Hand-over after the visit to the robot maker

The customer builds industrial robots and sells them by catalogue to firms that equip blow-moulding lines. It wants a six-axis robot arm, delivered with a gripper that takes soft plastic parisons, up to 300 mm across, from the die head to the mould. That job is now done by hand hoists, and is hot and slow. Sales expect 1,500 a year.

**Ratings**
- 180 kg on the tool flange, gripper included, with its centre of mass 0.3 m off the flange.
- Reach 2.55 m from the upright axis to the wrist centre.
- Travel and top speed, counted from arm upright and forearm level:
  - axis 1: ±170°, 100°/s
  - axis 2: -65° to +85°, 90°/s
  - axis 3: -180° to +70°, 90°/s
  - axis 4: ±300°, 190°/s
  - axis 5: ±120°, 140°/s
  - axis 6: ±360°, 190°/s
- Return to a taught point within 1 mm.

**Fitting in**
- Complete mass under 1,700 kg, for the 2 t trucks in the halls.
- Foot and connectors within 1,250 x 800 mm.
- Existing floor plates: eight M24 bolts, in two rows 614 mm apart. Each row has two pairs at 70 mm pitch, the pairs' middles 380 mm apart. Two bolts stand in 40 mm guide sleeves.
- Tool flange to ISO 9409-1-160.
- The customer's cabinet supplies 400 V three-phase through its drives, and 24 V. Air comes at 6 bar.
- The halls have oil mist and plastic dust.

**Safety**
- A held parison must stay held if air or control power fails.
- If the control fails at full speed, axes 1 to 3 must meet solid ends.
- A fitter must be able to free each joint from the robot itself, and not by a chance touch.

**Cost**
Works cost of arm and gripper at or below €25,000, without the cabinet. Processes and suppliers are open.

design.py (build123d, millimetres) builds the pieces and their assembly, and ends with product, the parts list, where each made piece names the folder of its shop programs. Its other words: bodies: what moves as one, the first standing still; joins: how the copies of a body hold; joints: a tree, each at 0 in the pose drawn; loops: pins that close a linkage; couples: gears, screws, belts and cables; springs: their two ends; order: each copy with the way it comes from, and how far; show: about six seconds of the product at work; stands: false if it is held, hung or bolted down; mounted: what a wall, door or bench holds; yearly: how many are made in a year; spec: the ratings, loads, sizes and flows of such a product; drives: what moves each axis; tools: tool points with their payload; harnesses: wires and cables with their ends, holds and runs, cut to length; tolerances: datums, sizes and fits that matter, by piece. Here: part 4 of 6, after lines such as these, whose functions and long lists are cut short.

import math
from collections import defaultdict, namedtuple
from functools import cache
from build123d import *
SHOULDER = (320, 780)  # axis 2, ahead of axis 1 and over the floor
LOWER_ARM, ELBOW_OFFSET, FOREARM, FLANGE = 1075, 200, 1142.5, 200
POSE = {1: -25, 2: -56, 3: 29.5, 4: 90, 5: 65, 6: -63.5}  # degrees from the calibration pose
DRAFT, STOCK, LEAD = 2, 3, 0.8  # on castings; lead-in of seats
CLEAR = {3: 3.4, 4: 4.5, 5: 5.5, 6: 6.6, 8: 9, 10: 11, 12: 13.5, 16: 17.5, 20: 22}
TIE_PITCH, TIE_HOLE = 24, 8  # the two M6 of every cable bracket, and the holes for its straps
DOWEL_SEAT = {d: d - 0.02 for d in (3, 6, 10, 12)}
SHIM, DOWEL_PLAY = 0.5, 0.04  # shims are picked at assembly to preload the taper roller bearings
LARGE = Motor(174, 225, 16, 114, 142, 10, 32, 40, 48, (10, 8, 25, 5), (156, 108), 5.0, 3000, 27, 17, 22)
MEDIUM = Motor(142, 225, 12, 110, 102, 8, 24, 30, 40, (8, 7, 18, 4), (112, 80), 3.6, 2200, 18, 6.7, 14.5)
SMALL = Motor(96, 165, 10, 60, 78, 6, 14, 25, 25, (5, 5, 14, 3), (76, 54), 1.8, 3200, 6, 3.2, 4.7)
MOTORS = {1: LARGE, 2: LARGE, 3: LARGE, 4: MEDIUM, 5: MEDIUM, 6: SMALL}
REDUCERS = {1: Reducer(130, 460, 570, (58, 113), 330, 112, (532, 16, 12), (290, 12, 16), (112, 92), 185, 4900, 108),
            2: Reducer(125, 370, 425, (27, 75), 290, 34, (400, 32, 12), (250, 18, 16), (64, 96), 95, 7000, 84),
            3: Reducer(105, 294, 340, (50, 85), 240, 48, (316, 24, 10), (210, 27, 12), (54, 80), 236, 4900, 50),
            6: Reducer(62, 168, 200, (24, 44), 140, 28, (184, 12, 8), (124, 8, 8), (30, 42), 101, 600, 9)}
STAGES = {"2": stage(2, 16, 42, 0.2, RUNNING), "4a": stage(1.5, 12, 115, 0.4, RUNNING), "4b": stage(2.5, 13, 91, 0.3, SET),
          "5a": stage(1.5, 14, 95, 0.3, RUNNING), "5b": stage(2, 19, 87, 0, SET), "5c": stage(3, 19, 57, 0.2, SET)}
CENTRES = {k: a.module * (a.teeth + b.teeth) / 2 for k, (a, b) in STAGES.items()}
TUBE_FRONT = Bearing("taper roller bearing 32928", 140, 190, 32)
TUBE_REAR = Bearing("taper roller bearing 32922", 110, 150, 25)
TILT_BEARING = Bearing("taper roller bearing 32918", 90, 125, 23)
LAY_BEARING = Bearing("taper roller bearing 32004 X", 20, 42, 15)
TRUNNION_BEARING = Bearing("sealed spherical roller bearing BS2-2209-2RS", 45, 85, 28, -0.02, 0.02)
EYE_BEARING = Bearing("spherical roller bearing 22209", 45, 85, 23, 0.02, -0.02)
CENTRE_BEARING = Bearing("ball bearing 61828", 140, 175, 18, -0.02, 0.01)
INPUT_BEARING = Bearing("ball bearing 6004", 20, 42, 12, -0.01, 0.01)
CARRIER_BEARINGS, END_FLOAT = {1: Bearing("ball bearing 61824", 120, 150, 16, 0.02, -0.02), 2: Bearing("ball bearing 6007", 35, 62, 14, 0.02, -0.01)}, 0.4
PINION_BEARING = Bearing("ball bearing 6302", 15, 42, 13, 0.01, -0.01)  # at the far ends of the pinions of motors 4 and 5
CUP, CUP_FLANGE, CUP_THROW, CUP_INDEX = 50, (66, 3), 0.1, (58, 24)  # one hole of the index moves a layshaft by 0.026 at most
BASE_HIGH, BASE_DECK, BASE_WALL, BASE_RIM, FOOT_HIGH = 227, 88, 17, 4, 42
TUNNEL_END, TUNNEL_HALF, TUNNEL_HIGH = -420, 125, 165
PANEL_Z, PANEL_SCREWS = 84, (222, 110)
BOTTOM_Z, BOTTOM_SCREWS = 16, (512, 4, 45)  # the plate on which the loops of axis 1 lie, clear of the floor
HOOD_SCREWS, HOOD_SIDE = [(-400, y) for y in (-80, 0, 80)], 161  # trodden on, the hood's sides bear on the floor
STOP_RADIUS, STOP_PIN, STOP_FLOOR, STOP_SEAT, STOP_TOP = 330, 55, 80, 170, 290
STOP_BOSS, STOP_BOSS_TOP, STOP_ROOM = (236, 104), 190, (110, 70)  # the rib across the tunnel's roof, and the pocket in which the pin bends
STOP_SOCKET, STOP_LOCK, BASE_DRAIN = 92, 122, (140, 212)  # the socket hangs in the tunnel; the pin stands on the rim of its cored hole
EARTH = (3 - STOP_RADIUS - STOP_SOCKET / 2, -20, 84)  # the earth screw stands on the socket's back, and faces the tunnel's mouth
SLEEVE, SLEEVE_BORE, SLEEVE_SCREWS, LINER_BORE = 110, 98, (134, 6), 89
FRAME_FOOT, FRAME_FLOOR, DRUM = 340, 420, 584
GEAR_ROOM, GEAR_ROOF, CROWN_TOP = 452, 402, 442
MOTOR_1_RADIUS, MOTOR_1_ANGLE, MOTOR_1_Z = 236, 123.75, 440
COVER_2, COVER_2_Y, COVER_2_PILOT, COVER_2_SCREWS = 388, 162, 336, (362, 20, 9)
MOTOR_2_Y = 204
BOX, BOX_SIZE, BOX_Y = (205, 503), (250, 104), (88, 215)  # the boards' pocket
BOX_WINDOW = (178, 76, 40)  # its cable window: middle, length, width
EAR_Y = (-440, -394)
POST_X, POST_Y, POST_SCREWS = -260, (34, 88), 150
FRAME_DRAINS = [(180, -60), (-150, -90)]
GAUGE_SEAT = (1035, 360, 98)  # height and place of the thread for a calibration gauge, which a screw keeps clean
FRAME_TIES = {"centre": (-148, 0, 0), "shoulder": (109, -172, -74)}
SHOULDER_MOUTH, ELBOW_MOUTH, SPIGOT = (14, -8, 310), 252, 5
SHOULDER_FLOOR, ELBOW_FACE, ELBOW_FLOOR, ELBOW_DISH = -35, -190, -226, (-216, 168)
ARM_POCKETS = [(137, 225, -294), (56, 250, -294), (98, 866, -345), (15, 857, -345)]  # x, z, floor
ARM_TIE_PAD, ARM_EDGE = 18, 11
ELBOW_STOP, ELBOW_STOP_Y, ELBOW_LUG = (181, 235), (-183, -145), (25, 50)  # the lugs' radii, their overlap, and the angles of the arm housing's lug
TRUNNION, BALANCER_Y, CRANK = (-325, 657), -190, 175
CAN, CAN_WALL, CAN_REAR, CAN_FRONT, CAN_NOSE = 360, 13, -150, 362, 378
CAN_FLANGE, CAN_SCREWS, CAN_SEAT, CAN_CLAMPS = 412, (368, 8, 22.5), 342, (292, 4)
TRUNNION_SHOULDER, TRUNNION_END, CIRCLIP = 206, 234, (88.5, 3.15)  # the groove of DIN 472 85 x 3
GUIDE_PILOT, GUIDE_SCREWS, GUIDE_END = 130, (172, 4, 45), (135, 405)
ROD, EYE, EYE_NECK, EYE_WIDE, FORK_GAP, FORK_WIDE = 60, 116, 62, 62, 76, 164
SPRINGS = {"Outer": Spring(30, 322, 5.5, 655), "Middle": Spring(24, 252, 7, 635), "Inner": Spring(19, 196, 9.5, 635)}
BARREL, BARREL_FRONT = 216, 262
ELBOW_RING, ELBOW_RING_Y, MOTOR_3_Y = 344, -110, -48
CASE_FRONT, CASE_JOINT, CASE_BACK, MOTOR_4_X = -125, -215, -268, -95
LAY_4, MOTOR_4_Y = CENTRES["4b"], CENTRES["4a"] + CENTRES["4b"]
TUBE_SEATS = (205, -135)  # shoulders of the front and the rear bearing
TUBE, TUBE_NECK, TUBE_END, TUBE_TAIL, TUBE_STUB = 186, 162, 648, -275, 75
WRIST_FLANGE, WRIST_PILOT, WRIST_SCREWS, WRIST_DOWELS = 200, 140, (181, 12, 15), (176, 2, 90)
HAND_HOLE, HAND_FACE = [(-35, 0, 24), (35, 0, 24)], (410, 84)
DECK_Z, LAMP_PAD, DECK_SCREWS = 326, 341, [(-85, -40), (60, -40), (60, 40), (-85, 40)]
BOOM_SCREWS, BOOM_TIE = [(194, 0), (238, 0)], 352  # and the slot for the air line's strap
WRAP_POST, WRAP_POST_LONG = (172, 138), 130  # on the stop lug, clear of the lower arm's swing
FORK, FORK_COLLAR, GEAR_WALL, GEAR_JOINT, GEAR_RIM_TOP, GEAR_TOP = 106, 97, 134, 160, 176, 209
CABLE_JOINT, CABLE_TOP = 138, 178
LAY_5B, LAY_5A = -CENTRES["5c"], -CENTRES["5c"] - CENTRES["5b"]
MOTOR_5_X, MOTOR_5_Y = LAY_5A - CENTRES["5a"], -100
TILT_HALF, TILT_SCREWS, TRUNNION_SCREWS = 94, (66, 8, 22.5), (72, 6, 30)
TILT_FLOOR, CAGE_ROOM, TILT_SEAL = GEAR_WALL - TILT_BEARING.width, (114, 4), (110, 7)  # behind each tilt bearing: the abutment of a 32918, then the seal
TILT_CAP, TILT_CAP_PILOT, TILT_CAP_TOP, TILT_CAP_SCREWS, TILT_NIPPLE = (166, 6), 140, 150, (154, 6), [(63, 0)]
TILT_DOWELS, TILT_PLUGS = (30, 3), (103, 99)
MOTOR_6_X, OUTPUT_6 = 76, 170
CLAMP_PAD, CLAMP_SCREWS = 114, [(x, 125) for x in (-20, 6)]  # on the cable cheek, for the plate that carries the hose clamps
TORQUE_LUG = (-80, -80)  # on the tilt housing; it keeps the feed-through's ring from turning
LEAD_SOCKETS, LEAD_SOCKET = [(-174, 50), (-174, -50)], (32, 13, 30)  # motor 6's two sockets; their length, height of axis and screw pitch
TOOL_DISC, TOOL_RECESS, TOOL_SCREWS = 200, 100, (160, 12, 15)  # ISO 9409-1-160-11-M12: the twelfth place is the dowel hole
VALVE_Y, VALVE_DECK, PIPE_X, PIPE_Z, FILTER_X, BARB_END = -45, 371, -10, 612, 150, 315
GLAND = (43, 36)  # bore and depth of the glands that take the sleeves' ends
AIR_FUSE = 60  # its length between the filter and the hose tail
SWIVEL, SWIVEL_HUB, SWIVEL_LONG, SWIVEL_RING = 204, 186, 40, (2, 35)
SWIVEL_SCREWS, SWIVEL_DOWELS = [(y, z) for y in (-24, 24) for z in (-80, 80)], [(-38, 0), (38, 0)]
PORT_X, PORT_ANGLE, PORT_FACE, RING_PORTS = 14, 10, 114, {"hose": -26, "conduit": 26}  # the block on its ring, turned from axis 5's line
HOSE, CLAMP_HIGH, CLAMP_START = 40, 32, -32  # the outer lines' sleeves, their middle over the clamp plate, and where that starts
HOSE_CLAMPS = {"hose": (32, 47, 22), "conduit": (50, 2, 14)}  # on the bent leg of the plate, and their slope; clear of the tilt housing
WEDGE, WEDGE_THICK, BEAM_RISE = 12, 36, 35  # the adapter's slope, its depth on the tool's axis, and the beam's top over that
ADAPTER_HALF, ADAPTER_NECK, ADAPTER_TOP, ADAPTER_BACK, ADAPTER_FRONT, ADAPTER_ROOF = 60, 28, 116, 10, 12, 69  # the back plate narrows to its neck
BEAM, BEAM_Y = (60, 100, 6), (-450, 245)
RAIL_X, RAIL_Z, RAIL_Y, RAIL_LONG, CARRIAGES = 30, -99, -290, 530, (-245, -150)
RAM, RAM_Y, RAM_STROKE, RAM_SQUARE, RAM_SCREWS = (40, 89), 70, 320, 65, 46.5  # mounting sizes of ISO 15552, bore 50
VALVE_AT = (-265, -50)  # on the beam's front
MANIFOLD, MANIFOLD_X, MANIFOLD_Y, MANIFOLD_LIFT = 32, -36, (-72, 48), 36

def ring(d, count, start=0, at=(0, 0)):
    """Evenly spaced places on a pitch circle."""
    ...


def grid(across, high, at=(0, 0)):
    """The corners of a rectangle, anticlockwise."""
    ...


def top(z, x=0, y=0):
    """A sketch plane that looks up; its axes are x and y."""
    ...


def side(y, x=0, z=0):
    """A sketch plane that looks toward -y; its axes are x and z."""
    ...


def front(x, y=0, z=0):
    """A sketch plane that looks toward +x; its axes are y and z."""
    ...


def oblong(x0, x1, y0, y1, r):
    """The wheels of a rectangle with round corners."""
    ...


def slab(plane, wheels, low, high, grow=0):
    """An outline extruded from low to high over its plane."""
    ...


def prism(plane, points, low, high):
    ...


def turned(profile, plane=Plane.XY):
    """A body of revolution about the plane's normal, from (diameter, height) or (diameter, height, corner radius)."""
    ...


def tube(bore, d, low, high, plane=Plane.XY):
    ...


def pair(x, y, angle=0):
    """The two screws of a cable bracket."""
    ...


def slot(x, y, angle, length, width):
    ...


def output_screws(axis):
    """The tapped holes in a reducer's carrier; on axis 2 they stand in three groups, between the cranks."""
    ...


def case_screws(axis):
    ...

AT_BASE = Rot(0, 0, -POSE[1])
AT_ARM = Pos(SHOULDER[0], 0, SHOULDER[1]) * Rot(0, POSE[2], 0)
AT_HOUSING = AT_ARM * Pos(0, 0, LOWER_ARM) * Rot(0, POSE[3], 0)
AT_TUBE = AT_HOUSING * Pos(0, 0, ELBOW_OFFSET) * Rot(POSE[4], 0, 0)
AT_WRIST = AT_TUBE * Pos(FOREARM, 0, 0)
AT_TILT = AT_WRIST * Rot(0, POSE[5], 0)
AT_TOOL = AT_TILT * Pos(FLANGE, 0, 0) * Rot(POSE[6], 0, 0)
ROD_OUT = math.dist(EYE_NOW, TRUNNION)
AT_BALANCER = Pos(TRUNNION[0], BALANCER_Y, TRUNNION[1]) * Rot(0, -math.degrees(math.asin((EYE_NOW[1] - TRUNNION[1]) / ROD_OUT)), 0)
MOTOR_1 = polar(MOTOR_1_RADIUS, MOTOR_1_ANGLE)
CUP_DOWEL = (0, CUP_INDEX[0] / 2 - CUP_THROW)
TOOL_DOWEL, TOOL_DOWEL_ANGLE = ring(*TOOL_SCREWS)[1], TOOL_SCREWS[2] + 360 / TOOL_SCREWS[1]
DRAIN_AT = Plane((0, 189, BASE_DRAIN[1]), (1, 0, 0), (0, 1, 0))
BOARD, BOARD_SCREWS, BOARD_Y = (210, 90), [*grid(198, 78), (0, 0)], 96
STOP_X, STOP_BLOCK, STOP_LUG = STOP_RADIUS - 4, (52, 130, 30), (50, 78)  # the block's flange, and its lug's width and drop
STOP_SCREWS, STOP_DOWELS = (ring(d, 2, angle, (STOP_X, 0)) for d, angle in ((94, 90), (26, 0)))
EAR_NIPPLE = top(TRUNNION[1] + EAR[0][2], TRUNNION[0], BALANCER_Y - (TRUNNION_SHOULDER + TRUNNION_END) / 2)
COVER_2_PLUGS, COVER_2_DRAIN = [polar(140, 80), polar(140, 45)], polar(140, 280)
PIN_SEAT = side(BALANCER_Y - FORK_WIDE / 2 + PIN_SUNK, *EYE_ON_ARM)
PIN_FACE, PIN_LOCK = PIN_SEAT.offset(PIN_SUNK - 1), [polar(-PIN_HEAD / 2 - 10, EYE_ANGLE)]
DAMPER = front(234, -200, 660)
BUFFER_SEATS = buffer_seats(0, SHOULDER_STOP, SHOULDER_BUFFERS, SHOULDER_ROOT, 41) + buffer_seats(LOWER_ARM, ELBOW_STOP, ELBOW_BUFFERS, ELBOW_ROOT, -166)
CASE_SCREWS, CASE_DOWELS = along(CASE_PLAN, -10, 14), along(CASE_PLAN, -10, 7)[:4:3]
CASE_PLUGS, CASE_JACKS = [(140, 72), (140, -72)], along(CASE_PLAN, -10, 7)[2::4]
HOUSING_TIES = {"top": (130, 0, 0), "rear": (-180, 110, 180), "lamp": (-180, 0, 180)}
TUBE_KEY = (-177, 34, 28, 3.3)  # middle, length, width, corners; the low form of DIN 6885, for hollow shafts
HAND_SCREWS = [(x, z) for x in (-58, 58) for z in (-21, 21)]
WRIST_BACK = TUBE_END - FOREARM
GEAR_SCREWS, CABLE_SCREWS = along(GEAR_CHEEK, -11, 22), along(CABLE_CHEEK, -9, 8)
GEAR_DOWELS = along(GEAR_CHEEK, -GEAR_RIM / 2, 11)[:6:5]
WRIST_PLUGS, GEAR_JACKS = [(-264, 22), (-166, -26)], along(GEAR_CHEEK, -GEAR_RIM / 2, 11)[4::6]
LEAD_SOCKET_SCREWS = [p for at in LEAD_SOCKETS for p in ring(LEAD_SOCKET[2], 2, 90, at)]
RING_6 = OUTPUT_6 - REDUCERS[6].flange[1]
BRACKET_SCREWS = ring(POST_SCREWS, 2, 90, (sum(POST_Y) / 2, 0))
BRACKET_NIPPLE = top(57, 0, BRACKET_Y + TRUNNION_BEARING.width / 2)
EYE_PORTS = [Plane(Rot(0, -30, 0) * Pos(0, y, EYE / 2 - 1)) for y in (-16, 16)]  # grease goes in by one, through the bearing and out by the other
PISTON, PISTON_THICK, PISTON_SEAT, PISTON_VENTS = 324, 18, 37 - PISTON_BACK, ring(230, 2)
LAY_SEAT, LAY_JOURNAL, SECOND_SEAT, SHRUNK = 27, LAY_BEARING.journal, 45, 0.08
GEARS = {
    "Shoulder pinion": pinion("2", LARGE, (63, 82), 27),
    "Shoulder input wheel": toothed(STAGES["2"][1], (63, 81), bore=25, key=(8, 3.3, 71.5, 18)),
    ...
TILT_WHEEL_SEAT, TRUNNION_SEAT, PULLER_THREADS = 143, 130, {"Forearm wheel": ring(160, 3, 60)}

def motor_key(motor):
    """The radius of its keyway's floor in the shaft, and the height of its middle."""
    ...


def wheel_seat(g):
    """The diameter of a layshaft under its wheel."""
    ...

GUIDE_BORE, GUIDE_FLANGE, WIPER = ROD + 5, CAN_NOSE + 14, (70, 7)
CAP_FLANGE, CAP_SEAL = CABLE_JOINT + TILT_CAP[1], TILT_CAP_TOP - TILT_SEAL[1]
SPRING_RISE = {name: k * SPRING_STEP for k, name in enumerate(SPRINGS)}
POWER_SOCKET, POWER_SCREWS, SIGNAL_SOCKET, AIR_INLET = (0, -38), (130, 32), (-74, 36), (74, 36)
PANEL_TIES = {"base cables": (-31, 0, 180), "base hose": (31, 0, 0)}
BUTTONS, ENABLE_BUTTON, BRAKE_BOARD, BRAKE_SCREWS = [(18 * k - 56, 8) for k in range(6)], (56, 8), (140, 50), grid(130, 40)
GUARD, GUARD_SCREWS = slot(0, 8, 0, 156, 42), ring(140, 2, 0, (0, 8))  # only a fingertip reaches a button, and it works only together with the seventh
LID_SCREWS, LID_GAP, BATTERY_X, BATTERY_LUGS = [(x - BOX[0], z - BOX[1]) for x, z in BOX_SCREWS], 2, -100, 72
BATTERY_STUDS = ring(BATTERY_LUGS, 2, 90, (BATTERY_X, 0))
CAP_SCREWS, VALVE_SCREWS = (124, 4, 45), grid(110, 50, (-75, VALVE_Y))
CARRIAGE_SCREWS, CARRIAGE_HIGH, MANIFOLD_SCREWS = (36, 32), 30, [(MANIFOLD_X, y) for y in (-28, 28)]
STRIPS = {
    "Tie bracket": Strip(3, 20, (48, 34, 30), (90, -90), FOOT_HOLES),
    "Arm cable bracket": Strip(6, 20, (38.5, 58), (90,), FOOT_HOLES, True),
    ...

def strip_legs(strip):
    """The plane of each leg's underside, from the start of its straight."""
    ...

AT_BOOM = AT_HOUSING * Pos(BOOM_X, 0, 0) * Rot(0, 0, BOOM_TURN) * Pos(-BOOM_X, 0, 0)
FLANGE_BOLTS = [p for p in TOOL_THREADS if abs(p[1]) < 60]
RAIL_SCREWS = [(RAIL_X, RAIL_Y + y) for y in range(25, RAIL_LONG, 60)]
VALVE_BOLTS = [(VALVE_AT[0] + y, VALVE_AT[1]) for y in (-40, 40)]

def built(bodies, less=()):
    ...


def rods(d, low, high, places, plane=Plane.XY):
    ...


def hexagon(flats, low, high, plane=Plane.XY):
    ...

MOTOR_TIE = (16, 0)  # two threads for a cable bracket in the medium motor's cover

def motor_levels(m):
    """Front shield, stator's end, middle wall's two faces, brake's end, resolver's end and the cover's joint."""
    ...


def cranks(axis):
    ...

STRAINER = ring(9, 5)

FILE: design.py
def make_hose_tail():
    long = BARB_END - FILTER_X - 45 - AIR_FUSE
    floor = long - GLAND[1]
    return built([tube(0, G_HALF[0], -12, 0), hexagon(27, 0, 10), tube(0, 34, 10, floor - 4), tube(0, GLAND[0] + 5, floor - 4, long)],
                 [*rods(4, -12, floor, STRAINER), tube(0, GLAND[0], floor, long)])


G_QUARTER, G_HALF = (13, 1.34), (21, 1.8)  # pipe threads G1/4 and G1/2: across, pitch
PORTS_AT = Plane(Rot(PORT_ANGLE - 90, 0, 0) * Pos(PORT_X, 0, PORT_FACE))  # on the feed-through's ring
HUB_PORTS, GLAND_FLOOR = {"hose": (SWIVEL_LONG + 14, 70, 50), "conduit": (SWIVEL_LONG + 14, 87, 8)}, 22  # between the flange's screws
TORQUE_TAB = (SWIVEL_RING[0], SWIVEL_RING[0] + 8)


def make_swivel_ring():
    """The half that stands still, with its port block and the tab for the torque screw."""
    block = slab(PORTS_AT, oblong(*(x - PORT_X for x in SWIVEL_RING), -42, 42, 3), -26, 0)
    tab = slab(front(0), [(*TORQUE_LUG, 9), (*(0.9 * v for v in TORQUE_LUG), 12)], *TORQUE_TAB)
    return built([tube(0, SWIVEL, *SWIVEL_RING, front(0)), block, tab],
                 [tube(0, SWIVEL_HUB + 0.2, 0, SWIVEL_LONG, front(0)), *rods(G_HALF[0], -14, 0, [(0, y) for y in RING_PORTS.values()], PORTS_AT), *rods(CLEAR[8], *TORQUE_TAB, [TORQUE_LUG], front(0))])


def make_swivel_hub():
    """The half that turns with the tool disc, to ISO 9409-1-160, with two outlets beside the adapter."""
    flange = SWIVEL_RING[1] + 1
    body = turned([(0, -6), (TOOL_RECESS - 2, -6), (TOOL_RECESS - 0.06, -5), (TOOL_RECESS - 0.06, 0), (SWIVEL_HUB, 0), (SWIVEL_HUB, flange), (SWIVEL_HUB + 6, flange),
                   (SWIVEL_HUB + 6, SWIVEL_LONG - 1), (SWIVEL_HUB + 4, SWIVEL_LONG), (0, SWIVEL_LONG)], front(0))
    outlets = [slab(front(0), oblong(y - half, y + half, z - 2 * half, z, half - 2), SWIVEL_LONG, x + half) for (x, y, z), half in zip(HUB_PORTS.values(), (9, 8))]
    dowel_slot = slab(front(0), slot(*TOOL_DOWEL, TOOL_DOWEL_ANGLE, 14, 12 + DOWEL_PLAY), 0, 20)  # radial, so the dowel doesn't fight the spigot
    return built([body, *outlets], [*rods(CLEAR[12], 0, 13, FLANGE_BOLTS, front(0)), *rods(20, 13, SWIVEL_LONG, FLANGE_BOLTS, front(0)), dowel_slot,
                                    *rods(10, SWIVEL_LONG - 18, SWIVEL_LONG, SWIVEL_SCREWS, front(0)), *rods(DOWEL_SEAT[10], SWIVEL_LONG - 16, SWIVEL_LONG, SWIVEL_DOWELS, front(0))])


def make_diamond_pin(d, length, head):
    """Its head is relieved along x, so it stops a turn about the first register and doesn't fight it."""
    half = [(d / 6, -d / 2), (0.42 * d, 0), (d / 6, d / 2)]
    lands = prism(top(0), half + [(-x, -y) for x, y in half], length - head, length)
    return built([tube(0, d + 0.01, 0, length - head), tube(0, d - 0.01, length - head, length) & lands])


def make_swivel_gland():
    """The hose turns freely in its fitting, and the sleeve in its gland."""
    mouth = GLAND_FLOOR + GLAND[1]
    return built([tube(0, G_HALF[0], -12, 0), hexagon(27, 0, 10), tube(0, 34, 10, GLAND_FLOOR - 4), tube(0, GLAND[0] + 5, GLAND_FLOOR - 4, mouth)],
                 [*rods(4, -12, GLAND_FLOOR, STRAINER), tube(0, GLAND[0], GLAND_FLOOR, mouth)])


def make_cock(thread, tail=0):
    """A ball cock with a wing handle, and a hose tail of that length."""
    d = thread[0]
    stem, long = front(0, 0, d + 8), 2 * d + 16
    wing = prism(top(0, 0, 0), [(d + 6, -d - 6), (d + 18, -d - 10), (d + 18, d + 10), (d + 6, d + 6)], d + 5, d + 11)
    return built([tube(0, d, -10, 0), hexagon(d + 8, 0, 9), tube(0, d + 11, 9, long - 9), hexagon(d + 8, long - 9, long), tube(0, 12, 0, d + 12, stem), wing,
                  *([tube(0, d + 8, long, long + tail)] if tail else [])], [tube(0, d - 5, -10, long), *(rods(4, long, long + tail, STRAINER) if tail else [])])


def make_quick_coupling():
    return built([tube(0, G_QUARTER[0], -10, 0), hexagon(19, 0, 12), tube(0, 17, 12, 26), tube(0, 24, 26, 56), tube(0, 19, 56, 64)], [tube(0, 7, -10, 26), tube(0, 12, 44, 64)])


def make_hose_clamp():
    """A one-screw pipe clamp with a rubber lining, which stands on its threaded boss; the hose lies along x."""
    middle = front(0, 0, CLAMP_HIGH)
    lock = side(0, 0, CLAMP_HIGH + HOSE / 2 + 6)
    return built([tube(0, HOSE + 7, -8, 8, middle), hexagon(13, 0, CLAMP_HIGH - HOSE / 2), slab(lock, oblong(-7, 7, -5, 5, 2), -5, 5), tube(0, 8, -9, 9, lock)],
                 [tube(0, HOSE + 0.6, -8, 8, middle), tube(0, 8, 0, 9)])


MANIFOLD_Z = ADAPTER_TOP + 10 + MANIFOLD_LIFT + MANIFOLD / 2
MANIFOLD_INLET = (MANIFOLD_X, MANIFOLD_Y[1] + 18, MANIFOLD_Z - 28)
MANIFOLD_OUTLETS = {"coupling": 2, "cock": -50}


def make_manifold():
    """A bar with its inlet elbow at one end, its outlet at the other and two small ports on top, for the coupling and the bleed cock."""
    half = MANIFOLD / 2
    ports = [(MANIFOLD_X, y) for y in MANIFOLD_OUTLETS.values()]
    return built([slab(side(0, MANIFOLD_X, MANIFOLD_Z), oblong(-half, half, -half, half, 3), -MANIFOLD_Y[1], -MANIFOLD_Y[0]),
                  tube(0, 24, -MANIFOLD_INLET[1] - 10, -MANIFOLD_Y[1], side(0, MANIFOLD_X, MANIFOLD_Z)), hexagon(22, MANIFOLD_INLET[2], MANIFOLD_Z, top(0, *MANIFOLD_INLET[:2]))],
                 [*rods(CLEAR[6], -half, half, MANIFOLD_SCREWS, top(MANIFOLD_Z)), *rods(G_QUARTER[0], half - 12, half, ports, top(MANIFOLD_Z)),
                  tube(0, G_HALF[0], -MANIFOLD_Y[0] - 12, -MANIFOLD_Y[0], side(0, MANIFOLD_X, MANIFOLD_Z))])


# The gripper's valve and its check block: x along the beam, y up, z off the beam's front
VALVE_INLET, VALVE_PILOT, VALVE_BODY = (-56, 44, 24), (-112, 28, 24), (-100, 100, 24, 46)
CHECK_BLOCK, CHECK_SCREWS, CHECK_OUTLETS = (0, 104, 104), [(u, 23) for u in (12, 92)], [(u, 80) for u in (30, 74)]


def make_jaw_valve():
    """A spring at one end sets it to shut the jaw; pilot air at the other opens it."""
    left, right, half, high = VALVE_BODY
    up = lambda x, z: flip(side(0, x, z))
    return built([slab(top(0), oblong(left, right, -half, half, 4), 0, high), *(tube(0, 36, x, x + 24, front(0, 0, VALVE_PILOT[2])) for x in (left - 24, right)),
                  hexagon(27, half, VALVE_INLET[1], up(*VALVE_INLET[::2])), hexagon(16, 14, VALVE_PILOT[1], up(*VALVE_PILOT[::2]))],
                 [*rods(CLEAR[6], 0, high, [(y - VALVE_AT[0], 0) for y, _ in VALVE_BOLTS]), *rods(5, -half, 12 - half, CHECK_SCREWS, side(0))])


def make_check_block():
    """Air leaves either side of the cylinder only while the other is fed. With the air gone both sides stay shut, and the jaw keeps its grip."""
    (left, right, upper), (*_, half, high) = CHECK_BLOCK, VALVE_BODY
    return built([slab(top(0), oblong(left, right, half, upper, 3), 2, high - 2), *(hexagon(14, high - 2, high + 14, top(0, *p)) for p in CHECK_OUTLETS)],
                 [*rods(CLEAR[5], -upper, -half, CHECK_SCREWS, side(0)), *rods(10, -upper, -half - 20, CHECK_SCREWS, side(0))])


RAM_LONG = 106 + RAM_STROKE
RAM_PORTS = [Plane((0, RAM_SQUARE / 2 + 10, z + 22 * way), (1, 0, 0), (0, 0, way)) for z, way in ((16 - RAM_LONG, 1), (-16, -1))]  # the mouths of its elbows


def make_cylinder_body():
    half = RAM_SQUARE / 2
    caps = [slab(top(0), oblong(-half, half, -half, half, 6), z, z + 33) for z in (-33, -RAM_LONG)]
    return built([*caps, tube(0, 57, 33 - RAM_LONG, -33), *rods(16, 33 - RAM_LONG, -33, grid(RAM_SCREWS, RAM_SCREWS)), tube(0, 40, 0, 26),
                  *(s for port in RAM_PORTS for s in (tube(0, 14, -22, 0, port), slab(port, oblong(-11, 11, -11, 11, 3), -30, -14)))],
                 [tube(0, 50, 33 - RAM_LONG, -33), tube(0, 20.1, -33, 26), *rods(8, -16, 0, grid(RAM_SCREWS, RAM_SCREWS))])


def make_cylinder_rod():
    return built([tube(0, 49.9, 33 - RAM_LONG, -33 - RAM_STROKE), tube(0, 20, -33 - RAM_STROKE, 37), tube(0, 16, 37, 69)])


def rail_section(play=0):
    half = [(10 + play, 0), (10 + play, 7), (7.3 + play, 10), (10 + play, 13), (10 + play, 17.5 + play)]
    return half + [(-y, z) for y, z in half[::-1]]


def make_rail():
    places = [(y - RAIL_Y, 0) for _, y in RAIL_SCREWS]
    return built([prism(front(0), rail_section(), 0, RAIL_LONG)], [*rods(6, 0, 9, places), *rods(9.5, 9, 17.5, places)])


def make_carriage():
    return built([slab(top(0), oblong(-25.25, 25.25, -22, 22, 1), 4.6, CARRIAGE_HIGH), slab(top(0), oblong(-38.75, 38.75, -21, 21, 2), 4.6, CARRIAGE_HIGH - 1)],
                 [prism(front(0), rail_section(0.05), -40, 40), *rods(5, CARRIAGE_HIGH - 6, CARRIAGE_HIGH, grid(*CARRIAGE_SCREWS))])


# ---------------------------------------------------------------- Every copy's place, in the order of assembly

PLACES, BODIES, JOINS, ORDER = defaultdict(list), defaultdict(list), [], []
# All screws are class 12.9 and go in with thread locker.
# Gear covers, the tilt bearing's cap, reducer carriers and the tilt wheel's hub are bedded in flange sealant, which isn't drawn
BENCH = [ORDER]  # the steps of whatever is being built


def on(link, plane):
    """A plane of a link as it lies in the robot."""
    return Plane(link * plane.location)


def flip(plane):
    return Plane(plane.origin, plane.x_dir, -plane.z_dir)


def spun(plane, angle):
    return Plane(plane.location * Rot(0, 0, angle))


def spots(plane, places, way=1):
    return [Plane(plane.from_local_coords(tuple(p)), plane.x_dir, plane.z_dir * way) for p in places]


def numbers(vector):
    return [round(v, 5) for v in vector]


def point(link, *at):
    return numbers((link * Pos(*at)).position)


def heading(link, *way):
    return numbers(((link * Pos(*way)).position - link.position).normalized())


def place(name, body, *planes):
    names = [f"{name}-{len(PLACES[name]) + k + 1}" for k in range(len(planes))]
    PLACES[name] += [p.location if isinstance(p, Plane) else p for p in planes]
    BODIES[body] += names
    return names


def step(names, way=None, travel=60, **more):
    BENCH[-1].append({"put": names, **({"from": numbers(way), "travel": travel} if way is not None else {}), **more})
    return names[0]


def fit(name, body, plane, way=1, travel=60, into=None, by="press"):
    """Puts one copy in along its own axis (or along a direction), and joins it to another if that is named."""
    copy = step(place(name, body, plane), None if way is None else plane.z_dir * way if isinstance(way, int) else way, travel)
    JOINS.extend([[copy, into, by]] if into else [])
    return copy


def fit_all(name, body, plane, places, way=1, travel=20):
    names = place(name, body, *spots(plane, places, way))
    step(names, plane.z_dir * way, travel)
    return names


def screws(size, length, body, plane, places, way=1):
    return fit_all(f"Screw M{size}x{length}", body, plane, places, way, length + 2)


def tucked(name, body, plane, places, drop, reach):
    """Screws or washers under a flange, each brought in from the side and then raised toward the plane's normal."""
    for at in spots(plane, places, -1):
        step(place(name, body, at), path=[numbers(at.z_dir * drop), numbers((at.origin - plane.origin).normalized() * reach)])


def pressed_in(name, body, plane, places, into, way=1):
    JOINS.extend([copy, into, "press"] for copy in fit_all(name, body, plane, places, way))


def o_ring(d, body, mouth, travel=20):
    fit(f"O-ring {d}", body, mouth, travel=travel)


def begin():
    BENCH.append([])


def finish(group, way=None, travel=60, **more):
    steps = BENCH.pop()
    BENCH[-1].append({"group": group, "steps": steps})
    step(["@" + group], way, travel, **more)


def bearing(name, b, plane, fixed, turning, seat=None, way=1):
    """Both rings; the plane is the seat's floor and looks out of it."""
    rings = place(name + " outer ring", fixed, plane) + place(name + " inner ring", turning, plane)
    step(rings, plane.z_dir * way, 2 * b.width + 10)
    JOINS.extend([[rings[0], seat, "press"]] if seat else [])
    return rings


def meshed(gear, angle, mate, toward):
    """How far a mate that lies in the direction toward is turned, so that its gaps meet the teeth of a gear turned by angle."""
    return toward + 180 + 180 / mate.teeth + (toward - angle) * gear.teeth / mate.teeth


MOTOR_NAMES = {LARGE: "Large motor", MEDIUM: "Medium motor", SMALL: "Small motor"}
MOTOR_AT = {1: Plane((*MOTOR_1, MOTOR_1_Z), (1, 0, 0), (0, 0, -1)),
            2: spun(side(MOTOR_2_Y, SHOULDER[0] - CENTRES["2"], SHOULDER[1]), -90),
            3: on(AT_HOUSING, side(MOTOR_3_Y)),
            4: spun(flip(on(AT_HOUSING, front(MOTOR_4_X, MOTOR_4_Y, ELBOW_OFFSET))), -90),
            5: spun(on(AT_WRIST, side(MOTOR_5_Y, MOTOR_5_X)), 180),
            6: on(AT_TILT, front(MOTOR_6_X))}
MOTOR_ON = {1: "frame", 2: "frame", 3: "arm housing", 4: "arm housing", 5: "forearm", 6: "tilt"}
REDUCER_AT = {1: flip(top(BASE_HIGH)), 2: side(-SPIGOT, *SHOULDER), 3: on(AT_HOUSING, side(ELBOW_FACE - SPIGOT)), 6: on(AT_TILT, front(OUTPUT_6))}
CARRIER_AT = {1: flip(on(AT_BASE, top(BASE_HIGH))), 2: on(AT_ARM, side(-SPIGOT)), 3: on(AT_ARM, side(ELBOW_FACE - SPIGOT, 0, LOWER_ARM)), 6: on(AT_TOOL, front(OUTPUT_6 - FLANGE))}
CARRIER_ON = {1: "base", 2: "lower arm", 3: "lower arm", 6: "tool"}
CRANKED_BY = {1: "centre gear", 2: "input shaft"}
MOTOR_PARTS = {}


def motor(axis, gear, gear_plane=None, travel=120):
    """A motor with its gear keyed and shrunk on, built aside, then put into its pilot and screwed down."""
    m, at, body, rotor = MOTORS[axis], MOTOR_AT[axis], MOTOR_ON[axis], f"rotor {axis}"
    name, shaft, levels = MOTOR_NAMES[m], gear_plane or at, motor_levels(m)
    begin()
    parts = {part: place(f"{name} {part}", body, at)[0] for part in ("case", "cover", "stator", "brake", "resolver")}
    parts["rotor"] = place(name + " rotor", rotor, shaft)[0]
    step([*parts.values(), *place(name + " bearing", body, at.offset(-14), at.offset(levels[3])), *place(name + " seal", body, at.offset(-4))])
    fit(f"O-ring {m.pilot}", body, flip(at), -1)
    key("Key {}x{}x{}".format(*m.key), rotor, shaft, *motor_key(m), parts["rotor"])
    parts["gear"] = fit(gear, rotor, shaft, into=parts["rotor"])
    finish(f"motor {axis}", -at.z_dir, travel)
    screws(m.screw, {LARGE: 30, MEDIUM: 25, SMALL: 20}[m], body, at.offset(-m.flange), grid(m.holes, m.holes), -1)
    MOTOR_PARTS[axis] = parts


def reducer(axis, way, extra=()):
    r, at, out, name = REDUCERS[axis], REDUCER_AT[axis], CARRIER_AT[axis], f"Reducer {axis}"
    plate = round(0.3 * r.length)
    if way > 0:
        o_ring(r.body, MOTOR_ON[axis], at.offset(-r.flange[1]))
    if axis in CARRIER_BEARINGS:
        floor = flip(out.offset(CARRIER_BEARINGS[axis].width - r.length))
        extra = [*extra, *place(name + " gear bearing outer ring", CARRIER_ON[axis], floor), *place(name + " gear bearing inner ring", CRANKED_BY[axis], floor)]
    step([*place(name + " case", MOTOR_ON[axis], at), *place(name + " bearing", MOTOR_ON[axis], at.offset(-plate), at.offset(plate - r.length - round(0.1 * r.length))),
          *place(name + " carrier", CARRIER_ON[axis], out), *place(name + " crank", CARRIER_ON[axis], *spots(out, cranks(axis))),
          *place(name + " disc", CARRIER_ON[axis], out.offset(plate - r.length + 0.5), out.offset(0.5 - r.length / 2)), *extra], at.z_dir * way, 90)


def case_bolts(axis, length):
    screws(REDUCERS[axis].case[2], length, MOTOR_ON[axis], REDUCER_AT[axis].offset(-REDUCERS[axis].flange[0]), case_screws(axis))


def key(name, body, shaft, radius, height, into):
    return fit(name, body, Plane(shaft.location * Pos(radius, 0, height)), shaft.x_dir, 12, into)


def cup(body, mouth, way, casting):
    """An eccentric cup with a bearing's outer ring, slid onto its dowel at the middle of its throw. The cups at both ends of a layshaft go in at the same hole of the index."""
    pressed_in("Dowel 3x8", body, mouth.offset(-way * 8), [CUP_DOWEL], casting, way)
    floor, centred = spots(mouth.offset(-way * LAY_BEARING.width), [(0, -CUP_THROW), (0, 0)], way)
    begin()
    copy = fit("Eccentric cup", body, floor if way > 0 else spun(floor, 180), None)
    fit("Layshaft bearing outer ring", body, centred, travel=30, into=copy)
    finish(copy.lower(), floor.z_dir, 30)


def layshaft(shaft, wheel, body, plane, way=None, travel=60):
    """A pinion shaft with its wheel keyed and pressed on, and its bearings' cones."""
    g = GEARS[shaft]
    begin()
    copy = fit(shaft, body, plane, None)
    key(f"Key {g.key[0]}x{int(g.key[1] + GEARS[wheel].key[1])}x{g.key[3]}", body, plane, wheel_seat(g) / 2 - g.key[1], g.key[2], copy)
    fit(wheel, body, plane, 1 if g.key[2] > g.faces[1] else -1, into=copy)
    for journal, end in ((g.steps[0][0], plane.offset(g.steps[0][1])), (g.steps[-1][0], flip(plane.offset(g.steps[-1][2])))):
        if journal == LAY_JOURNAL:
            fit("Layshaft bearing inner ring", body, end, -1, 30, copy)
    finish(body, way, travel)


STATIONS = {}


def bracket(station, name, body, plane, way_in=(), lift=20):
    """A cable bracket; the plane's origin lies between its two screws. Cables are tied to its legs."""
    strip, foot = STRIPS[name], plane.location * Pos(-10 - TIE_PITCH / 2, 0, 0)
    copy = step(place(name, body, foot), path=[numbers(v) for v in (plane.z_dir * lift, *way_in)])
    if not strip.tapped:
        screws(6, 12, body, plane.offset(strip.thick), pair(0, 0))
    STATIONS[station] = (copy, *(on(foot, leg.offset(strip.thick / 2)) for leg in strip_legs(strip)[1:]))


def frame_bracket(station):
    x, y, angle = FRAME_TIES[station]
    bracket(station, station.title() + " cable bracket", "frame", spun(top(FRAME_FLOOR, x, y), angle))


def build_base():
    floor = on(AT_BASE, top(0))
    fit("Base", "base", floor, None)
    reducer(1, -1)
    begin()
    centre_gear = fit("Reducer 1 centre gear", "centre gear", REDUCER_AT[1], None)
    centre = bearing("Centre bearing", CENTRE_BEARING, flip(top(GEAR_ROOF + CENTRE_BEARING.width - END_FLOAT)), "frame", "centre gear", way=-1)
    JOINS.append([centre[1], centre_gear, "press"])
    finish("centre gear", (0, 0, 1))
    fit_all("Lock washer M16", "base", floor.offset(BASE_HIGH - 30), output_screws(1), -1)
    screws(16, 60, "base", floor.offset(BASE_HIGH - 30 - 2), output_screws(1), -1)
    o_ring(SLEEVE, "base", flip(floor.offset(BASE_HIGH - 30)))
    fit("Cable sleeve", "base", floor, -1, 260)
    screws(6, 20, "base", floor.offset(BASE_HIGH - 38), ring(*SLEEVE_SCREWS), -1)
    fit("Base bottom plate", "base", floor.offset(BOTTOM_Z - 3), -1)
    screws(6, 12, "base", floor.offset(BOTTOM_Z - 3), ring(*BOTTOM_SCREWS), -1)
    fit("Oil plug", "base", on(AT_BASE, DRAIN_AT), travel=20)


def close_base():
    """All from behind, with the robot standing: the lines hang out of the tunnel, are earthed, put into the plate and tied to its brackets, and go back in with it."""
    panel = on(AT_BASE, Plane((TUNNEL_END, 0, PANEL_Z), (0, -1, 0), (-1, 0, 0)))
    screws(6, 10, "base", on(AT_BASE, front(*EARTH)).offset(-1), [(0, 0)], -1)  # over the earth wire's ring
    begin()
    fit("Connector plate", "base", panel, None)
    fit_all("Power socket", "base", panel.offset(5), [POWER_SOCKET], travel=30)
    screws(4, 10, "base", panel.offset(9), grid(*POWER_SCREWS, POWER_SOCKET))
    fit("Signal socket", "base", spots(panel, [SIGNAL_SOCKET])[0], -1)
    fit_all("Socket nut", "base", panel.offset(5), [SIGNAL_SOCKET], travel=30)
    fit_all("Air coupling", "base", panel.offset(5), [AIR_INLET])
    fit_all("Bulkhead nut", "base", panel, [AIR_INLET], -1)
    for station, (u, v, angle) in PANEL_TIES.items():
        bracket(station, "Base cable bracket", "base", spun(spots(panel, [(u, v)], -1)[0], angle))
        screws(6, 12, "base", panel.offset(5), pair(u, v))
    finish("connector plate", panel.z_dir, 170)
    screws(6, 16, "base", panel.offset(5), grid(*PANEL_SCREWS))
    fit("Connector hood", "base", on(AT_BASE, Plane((HOOD_SCREWS[0][0] - 156, -148, TUNNEL_HIGH - HOOD_SIDE - 3), (0, 0, 1), (0, 1, 0))), panel.z_dir)
    screws(8, 20, "base", on(AT_BASE, top(TUNNEL_HIGH + 3)), HOOD_SCREWS)


def build_frame():
    begin()
    frame = fit("Frame", "frame", top(0), None)
    fit("Seal 110x160x13", "frame", top(GEAR_ROOF + CENTRE_BEARING.width + 1), -1, 120, frame)
    o_ring(REDUCERS[1].body, "frame", flip(top(FRAME_FOOT)))
    pressed_in("Dowel 12x32", "frame", top(FRAME_FOOT + 16), STOP_DOWELS, frame, -1)
    finish("frame", (0, 0, 1), 140)
    under_rim = top(BASE_HIGH + REDUCERS[1].flange[0])
    tucked("Lock washer M12", "frame", under_rim, case_screws(1), 40, 500)
    tucked("Screw M12x80", "frame", under_rim.offset(-1.5), case_screws(1), 80, 500)
    fit("Stop block", "frame", top(0), -1, 20)
    screws(16, 55, "frame", top(FRAME_FOOT - STOP_BLOCK[2]), STOP_SCREWS, -1)
    fit("Stop pin", "base", on(AT_BASE, top(0, -STOP_RADIUS)), travel=STOP_BOSS_TOP - STOP_FLOOR + 2)
    fit("Set screw M10x20", "base", flip(on(AT_BASE, front(-STOP_RADIUS - (STOP_PIN - 0.1) / 2 - 20, 0, STOP_LOCK))), travel=30)
    JOINS.append([step(place("Sleeve liner", "base", top(0)), path=[[0, 0, 340], [300, -600, 0]]), "Cable sleeve-1", "press"])
    fit_all("Oil plug", "frame", top(FRAME_FLOOR), FRAME_DRAINS)
    screws(10, 20, "frame", top(*GAUGE_SEAT), [(0, 0)])
    motor(1, "Reducer 1 input gear")
    frame_bracket("shoulder")
    axis_2, wheel = side(MOTOR_2_Y, *SHOULDER), GEARS["Shoulder input wheel"]
    shaft = place("Reducer 2 input gear", "input shaft", axis_2)
    reducer(2, 1, shaft)
    case_bolts(2, 70)
    key("Key 8x7x18", "input shaft", axis_2, wheel.bore / 2 - 4, wheel.key[2], shaft[0])
    fit("Shoulder input wheel", "input shaft", axis_2, -1, into=shaft[0])
    cover = side(COVER_2_Y, *SHOULDER)
    rings = bearing("Input bearing", INPUT_BEARING, axis_2.offset(21), "frame", "input shaft", way=-1)
    JOINS.append([rings[1], shaft[0], "press"])
    o_ring(COVER_2_PILOT, "frame", flip(cover))
    fit("Shoulder cover", "frame", cover, -1)
    screws(10, 25, "frame", cover.offset(-10), ring(*COVER_2_SCREWS), -1)
    fit_all("Oil plug", "frame", cover.offset(-19), COVER_2_PLUGS, -1)
    fit_all("Drain valve", "frame", cover.offset(-19), [COVER_2_DRAIN], -1)
    motor(2, "Shoulder pinion", spun(MOTOR_AT[2], 90 + meshed(wheel.gear, 0, STAGES["2"][0], 180)))


def build_eye():
    eye, at = on(AT_BALANCER, side(0, ROD_OUT)), AT_BALANCER * Pos(ROD_OUT, 0, 0)
    begin()
    rod_eye = fit("Rod eye", "balancer rod", at, None)
    bearing("Eye bearing", EYE_BEARING, eye.offset(-EYE_BEARING.width / 2), "balancer rod", "lower arm", rod_eye)
    for cheek, seal in ((eye, "Seal 55x85x8"), (flip(eye), "Seal 45x75x8")):
        fit(seal, "balancer rod", cheek.offset(EYE_WIDE / 2 - 10), into=rod_eye)
    for mouth in EYE_PORTS:
        fit("Set screw M6x6", "balancer rod", on(at, mouth.offset(0.5)), travel=10)
    finish("eye", eye.x_dir)


def build_lower_arm():
    hub = on(AT_ARM, side(0))
    begin()
    arm = fit("Lower arm", "lower arm", AT_ARM, None)
    for seat in BUFFER_SEATS:
        fit("Stop buffer", "lower arm", on(AT_ARM, seat), travel=20)
        screws(6, 10, "lower arm", on(AT_ARM, seat).offset(3), pair(0, 0))
    # The arm is lowered over the rod's eye, which a jack behind the piston holds out until the pin is in.
    finish("lower arm", path=[[0, -SPIGOT - 0.5, 0], [160, 0, 380]])
    screws(16, 55, "lower arm", hub.offset(-SHOULDER_FLOOR), output_screws(2))
    fit("Eye pin", "lower arm", on(AT_ARM, PIN_SEAT), travel=170, into=arm)  # it slides through the bearing; only its step is pressed
    fit_all("Washer M8", "lower arm", on(AT_ARM, PIN_FACE), PIN_LOCK)
    screws(8, 16, "lower arm", on(AT_ARM, PIN_FACE.offset(2)), PIN_LOCK)
    jack_hole = flip(on(AT_BALANCER, front(CAN_REAR - 10)))
    fit("Balancer cap", "balancer", jack_hole)
    screws(6, 12, "balancer", jack_hole.offset(3), ring(*CAP_SCREWS))
    fit_all("Oil plug", "lower arm", hub.offset(STOCK - SHOULDER_FLOOR), ring(120, 2, 90))
    fit_all("Oil plug", "lower arm", hub.offset(-ELBOW_DISH[0]), ring(100, 2, 0, (0, LOWER_ARM)))
    for station, (x, z, y) in zip(("low cables", "low hose", "high cables", "high hose"), ARM_POCKETS):
        low = z < LOWER_ARM / 2
        inside = spun(flip(on(AT_ARM, side(y + ARM_TIE_PAD, x, z))), -90 if low else 90)
        to_mouth = hub.x_dir * (30 - x) + hub.y_dir * ((30 if low else LOWER_ARM) - z)
        bracket(station, "Arm cable bracket", "lower arm", inside, [to_mouth, hub.z_dir * 220])
        screws(6, 25, "lower arm", hub.offset(-y), pair(x, z, 90))
    fit("Damper", "lower arm", on(AT_ARM, DAMPER))
    screws(8, 16, "lower arm", on(AT_ARM, DAMPER).offset(8), [(0, 0)])

def build_balancer():
    can, rod = on(AT_BALANCER, front(0)), on(AT_BALANCER, front(ROD_OUT))
    begin()
    housing = fit("Balancer housing", "balancer", AT_BALANCER, None)
    guide = fit("Guide sleeve", "balancer", can, travel=260)
    screws(10, 30, "balancer", can.offset(GUIDE_FLANGE), ring(*GUIDE_SCREWS))
    fit("Guide bush", "balancer", can.offset(GUIDE_END[0] + 1), -1, into=guide)
    fit("Guide bush", "balancer", can.offset(GUIDE_END[1] - WIPER[1] - 41), into=guide)
    for name in SPRINGS:
        fit(name + " spring", "balancer", rod.offset(PISTON_SEAT + SPRING_RISE[name]), -1, 520)
    begin()
    fit("Piston rod", "balancer rod", rod, None)
    fit("Piston", "balancer rod", rod, -1)
    fit("Lock nut KM9", "balancer rod", rod.offset(PISTON_SEAT - 32), -1)
    finish("piston", -rod.z_dir, 700)
    fit("Rod wiper", "balancer", can.offset(GUIDE_END[1] - WIPER[1]), travel=130, into=guide)
    build_eye()
    back = flip(can.offset(CAN_REAR))
    fit("Balancer rear plate", "balancer", back)
    screws(12, 30, "balancer", back.offset(10), ring(*CAN_SCREWS))
    pivot = side(BALANCER_Y, *TRUNNION)
    right, left = (bearing("Trunnion bearing", TRUNNION_BEARING, p.offset(TRUNNION_SHOULDER), "frame", "balancer") for p in (pivot, flip(pivot)))
    JOINS.extend([[right[1], housing, "press"], [left[1], housing, "press"]])
    finish("balancer", path=[[0, 33, 0], [-200, 0, 600]])
    # The circlip takes the balancer's thrust to the right, the floor of the bracket's seat that to the left.
    fit("Circlip 85", "frame", pivot.offset(TRUNNION_END + CIRCLIP[1] - 3), travel=20, into="Frame-1", by="snap")
    post = Pos(TRUNNION[0], 0, TRUNNION[1])
    fit("Trunnion bracket", "frame", post, -pivot.z_dir)
    for mouth in (EAR_NIPPLE, on(post, BRACKET_NIPPLE)):
        fit("Grease nipple", "frame", mouth, travel=10)
    screws(16, 60, "frame", front(POST_X - 32, 0, TRUNNION[1]), BRACKET_SCREWS, -1)
    fit("End cap", "frame", side(EAR_Y[0] + 10, *TRUNNION), into="Frame-1")
    frame_bracket("centre")


def build_upper_arm():
    fixed = "arm housing"
    tube_axis = lambda x, y=0: on(AT_HOUSING, front(x, y, ELBOW_OFFSET))
    main, lay = flip(tube_axis(0)), flip(tube_axis(0, LAY_4))
    begin()
    housing = fit("Arm housing", fixed, AT_HOUSING, None)
    fore = bearing("Front tube bearing", TUBE_FRONT, tube_axis(TUBE_SEATS[0]), fixed, "forearm", housing)
    fit("Seal 160x190x15", fixed, tube_axis(BARREL_FRONT - 17), into=housing)
    shaft = fit("Forearm tube", "forearm", AT_TUBE, -main.z_dir, 560)
    fit("Preload spacer", "forearm", tube_axis(TUBE_SEATS[1]), -1, 160)
    aft = bearing("Rear tube bearing", TUBE_REAR, flip(tube_axis(TUBE_SEATS[1])), fixed, "forearm", housing)
    JOINS.extend([[fore[1], shaft, "press"], [aft[1], shaft, "press"]])
    cup(fixed, tube_axis(-155, LAY_4), -1, housing)
    fit("Layshaft bearing inner ring", "layshaft 4", lay.offset(140), travel=40)
    wheel = spun(main, -POSE[4])
    key("Key 28x10x34", "forearm", wheel, 44, -TUBE_KEY[0], shaft)
    fit("Forearm wheel", "forearm", wheel, travel=130, into=shaft)
    fit("Lock nut KM18", "forearm", wheel.offset(200), travel=90)
    turn = meshed(STAGES["4b"][1], -POSE[4], STAGES["4b"][0], 0)
    layshaft("Forearm layshaft", "Forearm lay wheel", "layshaft 4", spun(lay, turn), lay.z_dir, 140)
    pressed_in("Dowel 6x16", fixed, tube_axis(CASE_JOINT + 8), CASE_DOWELS, housing, -1)
    begin()
    cover = fit("Gear cover", fixed, AT_HOUSING * Pos(0, 0, ELBOW_OFFSET), None)
    fit("Layshaft shim", fixed, lay.offset(258), -1)
    cup(fixed, tube_axis(-243, LAY_4), 1, cover)
    bearing("Pinion bearing", PINION_BEARING, tube_axis(-243 - PINION_BEARING.width, MOTOR_4_Y), fixed, "rotor 4", cover)
    finish("gear cover", main.z_dir, 80)
    screws(8, 35, fixed, tube_axis(CASE_JOINT - 20), CASE_SCREWS, -1)
    fit("Seal 75x95x10", fixed, main.offset(-CASE_BACK - 11), into=cover)
    fit("Tail liner", "forearm", main.offset(-TUBE_TAIL), into=shaft)
    fit_all("Oil plug", fixed, tube_axis(CASE_BACK + 8), CASE_PLUGS, -1)
    fit_all("Oil plug", fixed, tube_axis(CASE_FRONT), CASE_PLUGS)
    motor(4, "Forearm pinion", spun(MOTOR_AT[4], meshed(STAGES["4a"][1], turn, STAGES["4a"][0], 0) + 90), 160)
    reducer(3, 1)
    case_bolts(3, 50)
    motor(3, "Reducer 3 input gear", travel=360)
    pad = on(AT_HOUSING, top(DECK_Z))
    begin()
    foot = fit("Boom foot", fixed, pad, None)
    fit("Hose boom", fixed, AT_BOOM, pad.z_dir, 20, foot, "weld")
    finish("hose boom", pad.z_dir)
    screws(10, 25, fixed, pad.offset(10), BOOM_SCREWS)
    for station, name, z in (("top", "Cable bridge", DECK_Z), ("rear", "Tie bracket", DECK_Z), ("lamp", "Lamp bracket", LAMP_PAD)):
        bracket(station, name, fixed, spun(on(AT_HOUSING, top(z, *HOUSING_TIES[station][:2])), HOUSING_TIES[station][2]))
    fit_all("Signal lamp", fixed, STATIONS["lamp"][1].offset(-1.5), [(16, 0)], -1)
    fit_all("Lamp nut", fixed, STATIONS["lamp"][1].offset(1.5), [(16, 0)])
    finish("upper arm", (0, 1, 0), 80)
    screws(12, 50, "lower arm", on(AT_ARM, side(ELBOW_FLOOR, 0, LOWER_ARM)), output_screws(3))
    post = on(AT_HOUSING, side(ELBOW_STOP_Y[0], *WRAP_POST))
    fit("Wrap post", fixed, post, travel=20)
    fit("Cable wrap", fixed, AT_HOUSING, post.z_dir, 20)


def build_wrist():
    fixed = "forearm"
    across = lambda x: on(AT_WRIST, side(0, x))
    hub = on(AT_TILT, side(0))
    begin()
    housing = fit("Wrist housing", fixed, AT_WRIST, None)
    begin()
    fit("Tilt housing", "tilt", AT_TILT, None)
    reducer(6, 1)
    case_bolts(6, 35)
    for way in (1, -1):
        fit_all("Oil plug", "tilt", on(AT_TILT, top(way * TILT_PLUGS[1])), [(TILT_PLUGS[0], 0)], way)
    motor(6, "Reducer 6 input gear", travel=240)
    finish("tilt unit", across(0).x_dir, 260)
    rings = []
    for cheek in (across(0), flip(across(0))):
        fit("Seal 90x110x7", fixed, cheek.offset(TILT_FLOOR - CAGE_ROOM[1] - TILT_SEAL[1]), into=housing)
        rings.append(bearing("Tilt bearing", TILT_BEARING, cheek.offset(TILT_FLOOR), fixed, "tilt", housing)[1])
    lays = {"layshaft 5a": LAY_5A, "layshaft 5b": LAY_5B}
    for x in lays.values():
        cup(fixed, across(x).offset(GEAR_WALL), 1, housing)
    pressed_in("Dowel 12x32", "tilt", hub.offset(TILT_HALF - SPIGOT - 16), ring(*TILT_DOWELS), "Tilt housing-1")
    fit("Tilt wheel", "tilt", hub, travel=80, into=rings[0])
    screws(10, 70, "tilt", hub.offset(TILT_WHEEL_SEAT), ring(*TILT_SCREWS))
    fit("Tilt shim", "tilt", flip(hub).offset(GEAR_WALL))
    fit("Tilt trunnion", "tilt", flip(hub), into=rings[1])
    screws(6, 50, "tilt", flip(hub).offset(TRUNNION_SEAT), ring(*TRUNNION_SCREWS))
    cheek = flip(across(0))
    begin()
    cap = fit("Tilt bearing cap", fixed, cheek, None)
    fit("Seal 90x110x7", fixed, cheek.offset(CAP_SEAL), into=cap)
    fit_all("Grease nipple", fixed, cheek.offset(TILT_CAP_TOP), TILT_NIPPLE)
    finish("tilt bearing cap", cheek.z_dir)
    screws(5, 16, fixed, cheek.offset(CAP_FLANGE), ring(*TILT_CAP_SCREWS))
    second = meshed(STAGES["5c"][1], -POSE[5], STAGES["5c"][0], 180)
    first = meshed(STAGES["5b"][1], second, STAGES["5b"][0], 180)
    begin()
    layshaft("Wrist first layshaft", "Wrist first wheel", "layshaft 5a", spun(across(LAY_5A), first))
    layshaft("Wrist second layshaft", "Wrist second wheel", "layshaft 5b", spun(across(LAY_5B), second), across(0).x_dir, 90)
    finish("wrist layshafts", across(0).z_dir, 90)  # lowered together, in mesh
    motor(5, "Wrist pinion", spun(MOTOR_AT[5], meshed(STAGES["5a"][1], first, STAGES["5a"][0], 180) - 180), 320)
    pressed_in("Dowel 6x16", fixed, across(0).offset(GEAR_JOINT - 8), GEAR_DOWELS, housing)
    begin()
    cover = fit("Wrist gear cover", fixed, AT_WRIST, None)
    fit_all("Layshaft shim", fixed, across(0).offset(203 + SHIM), [(x, 0) for x in lays.values()], -1, 60)
    for x in lays.values():
        cup(fixed, across(x).offset(188), -1, cover)
    bearing("Pinion bearing", PINION_BEARING, flip(across(MOTOR_5_X).offset(188 + PINION_BEARING.width)), fixed, "rotor 5", cover)
    finish("wrist gear cover", across(0).z_dir)
    screws(8, 25, fixed, across(0).offset(GEAR_JOINT + 10), GEAR_SCREWS)
    fit_all("Oil plug", fixed, across(0).offset(GEAR_TOP), WRIST_PLUGS)
    fit_all("Lead socket", fixed, across(0).offset(-CABLE_JOINT), LEAD_SOCKETS, -1)
    screws(4, 10, fixed, across(0).offset(-CABLE_JOINT - 3), LEAD_SOCKET_SCREWS, -1)
    pressed_in("Dowel 10x24", fixed, on(AT_WRIST, front(WRIST_BACK + 15)), ring(*WRIST_DOWELS), housing, -1)
    finish("wrist", across(0).x_dir, 30)
    # The tube swells behind these screws, so they go in from the side and are tightened with an offset key on the torque wrench.
    tucked("Screw M10x30", fixed, on(AT_TUBE, front(TUBE_END - 15)), ring(*WRIST_SCREWS), 32, 60)
    flange = on(AT_TOOL, front(0))
    fit("Tool disc", "tool", flange)
    screws(8, 35, "tool", flange.offset(-9), output_screws(6))


BOARD_AT = Plane((BOX[0], BOARD_Y, BOX[1]), (-1, 0, 0), (0, 1, 0))
LID_AT = BOARD_AT.offset(BOX_Y[1] - BOARD_Y + LID_GAP)
GROMMET_AT = front(66, BOX_WINDOW[0], BOX[1])
BRAKE_BOARD_AT = LID_AT.offset(-7 - 1.6)


def build_electrics():
    fit("Measurement board", "frame", BOARD_AT, travel=140)
    screws(4, 8, "frame", BOARD_AT.offset(1.6), BOARD_SCREWS)
    fit("Cable grommet", "frame", GROMMET_AT, -1, 20, "Frame-1")
    fit("Board cover gasket", "frame", LID_AT.offset(-LID_GAP))
    fit_all("Gasket stop", "frame", LID_AT.offset(-LID_GAP), LID_SCREWS)
    begin()
    lid = fit("Board cover", "frame", LID_AT, None)
    pressed_in("Stud M3x16", "frame", LID_AT.offset(3), BRAKE_SCREWS, lid, -1)
    pressed_in("Stud M4x12", "frame", LID_AT.offset(3), BATTERY_STUDS, lid, -1)
    fit("Button membrane", "frame", LID_AT.offset(3), into=lid, by="glue")
    fit("Button guard", "frame", LID_AT.offset(5))
    screws(4, 8, "frame", LID_AT.offset(8), GUARD_SCREWS)
    fit("Battery", "frame", spun(spots(LID_AT, [(BATTERY_X, 0)], -1)[0], 90))
    fit_all("Nut M4", "frame", LID_AT.offset(-3), BATTERY_STUDS, -1)
    fit_all("Board spacer", "frame", LID_AT, BRAKE_SCREWS, -1)
    fit("Brake release board", "frame", BRAKE_BOARD_AT, -1)
    fit_all("Nut M3", "frame", BRAKE_BOARD_AT, BRAKE_SCREWS, -1)
    finish("board cover", LID_AT.z_dir)
    screws(6, 16, "frame", LID_AT.offset(3), LID_SCREWS)
    hand = flip(on(AT_TUBE, side(HAND_FACE[1], HAND_FACE[0])))
    end = spots(MOTOR_AT[5].offset(-MEDIUM.length), [MOTOR_TIE], -1)[0]
    bracket("wrist", "Wrist cable bracket", "forearm", end)
    fit("Hand hole plate", "forearm", hand, travel=20)
    screws(5, 10, "forearm", hand.offset(3), HAND_SCREWS)
    cheek = on(AT_WRIST, side(CABLE_JOINT + 10))
    fit("Wrist cable cover", "forearm", AT_WRIST, -cheek.z_dir)
    screws(6, 20, "forearm", cheek, CABLE_SCREWS, -1)


AT_VALVE = AT_HOUSING * Pos(0, VALVE_Y, VALVE_DECK + 5)


def build_valve_unit():
    fixed, deck = "arm housing", on(AT_HOUSING, top(VALVE_DECK))
    fit_all("Deck spacer", fixed, on(AT_HOUSING, top(DECK_Z)), DECK_SCREWS)
    fit("Valve deck", fixed, deck)
    screws(10, 65, fixed, deck.offset(5), DECK_SCREWS)
    fit("Air valve", fixed, Plane(AT_VALVE))
    screws(8, 16, fixed, deck, VALVE_SCREWS, -1)
    fit("Pipe elbow", fixed, on(AT_HOUSING, top(VALVE_DECK + 5 + 112, PIPE_X, VALVE_Y)))
    fit("Air filter", fixed, on(AT_HOUSING, top(PIPE_Z, FILTER_X, VALVE_Y)), deck.x_dir, 30)
    fit("Air fuse", fixed, on(AT_HOUSING, front(FILTER_X + 45, VALVE_Y, PIPE_Z)))
    fit("Hose tail", fixed, on(AT_HOUSING, front(FILTER_X + 45 + AIR_FUSE, VALVE_Y, PIPE_Z)))


AT_RING = AT_TILT * Pos(FLANGE, 0, 0)
GLAND_AT = {line: on(AT_RING * PORTS_AT.location, top(0, 0, y)) for line, y in RING_PORTS.items()}
AT_GRIPPER = AT_TOOL * Pos(SWIVEL_LONG + WEDGE_THICK, 0, 0) * Rot(0, WEDGE, 0) * Pos(0, 0, BEAM_RISE)
RAM_AT = on(AT_GRIPPER, Plane((RAM[0], RAM_Y, RAM[1]), (0, 0, 1), (0, 1, 0)))
JAW_VALVE_AT = on(AT_GRIPPER, front(BEAM[0], *VALVE_AT))
SHUT_OFF_AT, SHUT_OFF_TAIL = on(AT_GRIPPER, spun(side(MANIFOLD_Y[0], MANIFOLD_X, MANIFOLD_Z), 90)), 20
CLAMP_PLATE_AT, CLAMP_THICK = on(AT_WRIST, top(CLAMP_PAD, CLAMP_START, CLAMP_SCREWS[0][1])), STRIPS["Clamp plate"].thick
CLAMP_AT = {line: on(CLAMP_PLATE_AT.location * strip_legs(STRIPS["Clamp plate"])[1].location, spun(top(CLAMP_THICK, u, v), slope)) for line, (u, v, slope) in HOSE_CLAMPS.items()}


def build_feed_through():
    flange, pad = on(AT_TOOL, front(0)), on(AT_WRIST, top(CLAMP_PAD))
    begin()
    fit("Clamp plate", "forearm", CLAMP_PLATE_AT, None)
    for at in CLAMP_AT.values():
        fit("Hose clamp", "forearm", at, travel=20)
        screws(8, 12, "forearm", at.offset(-CLAMP_THICK), [(0, 0)], -1)
    finish("hose clamps", pad.z_dir, 30)
    screws(8, 16, "forearm", pad.offset(CLAMP_THICK), CLAMP_SCREWS)
    pressed_in("Dowel 12x32", "tool", flange.offset(-14), [TOOL_DOWEL], "Tool disc-1")
    begin()
    hub = step(place("Feed-through hub", "tool", AT_TOOL) + place("Feed-through ring", "tilt", AT_RING))
    for name, at in zip(("Dowel 10x24", "Diamond pin 10x24"), SWIVEL_DOWELS):
        pressed_in(name, "tool", flange.offset(SWIVEL_LONG - 15), [at], hub)
    finish("feed-through", flange.z_dir)
    fit_all("Screw M12x30", "tool", flange.offset(13), FLANGE_BOLTS, travel=70)
    lug = on(AT_TILT, front(RING_6, *TORQUE_LUG))
    fit("Torque sleeve", "tilt", lug, -lug.x_dir * 0.5 - lug.y_dir, 30)
    screws(8, 100, "tilt", on(AT_RING, front(TORQUE_TAB[1])), [TORQUE_LUG])
    for at in GLAND_AT.values():
        fit("Swivel gland", "tilt", at, travel=20)
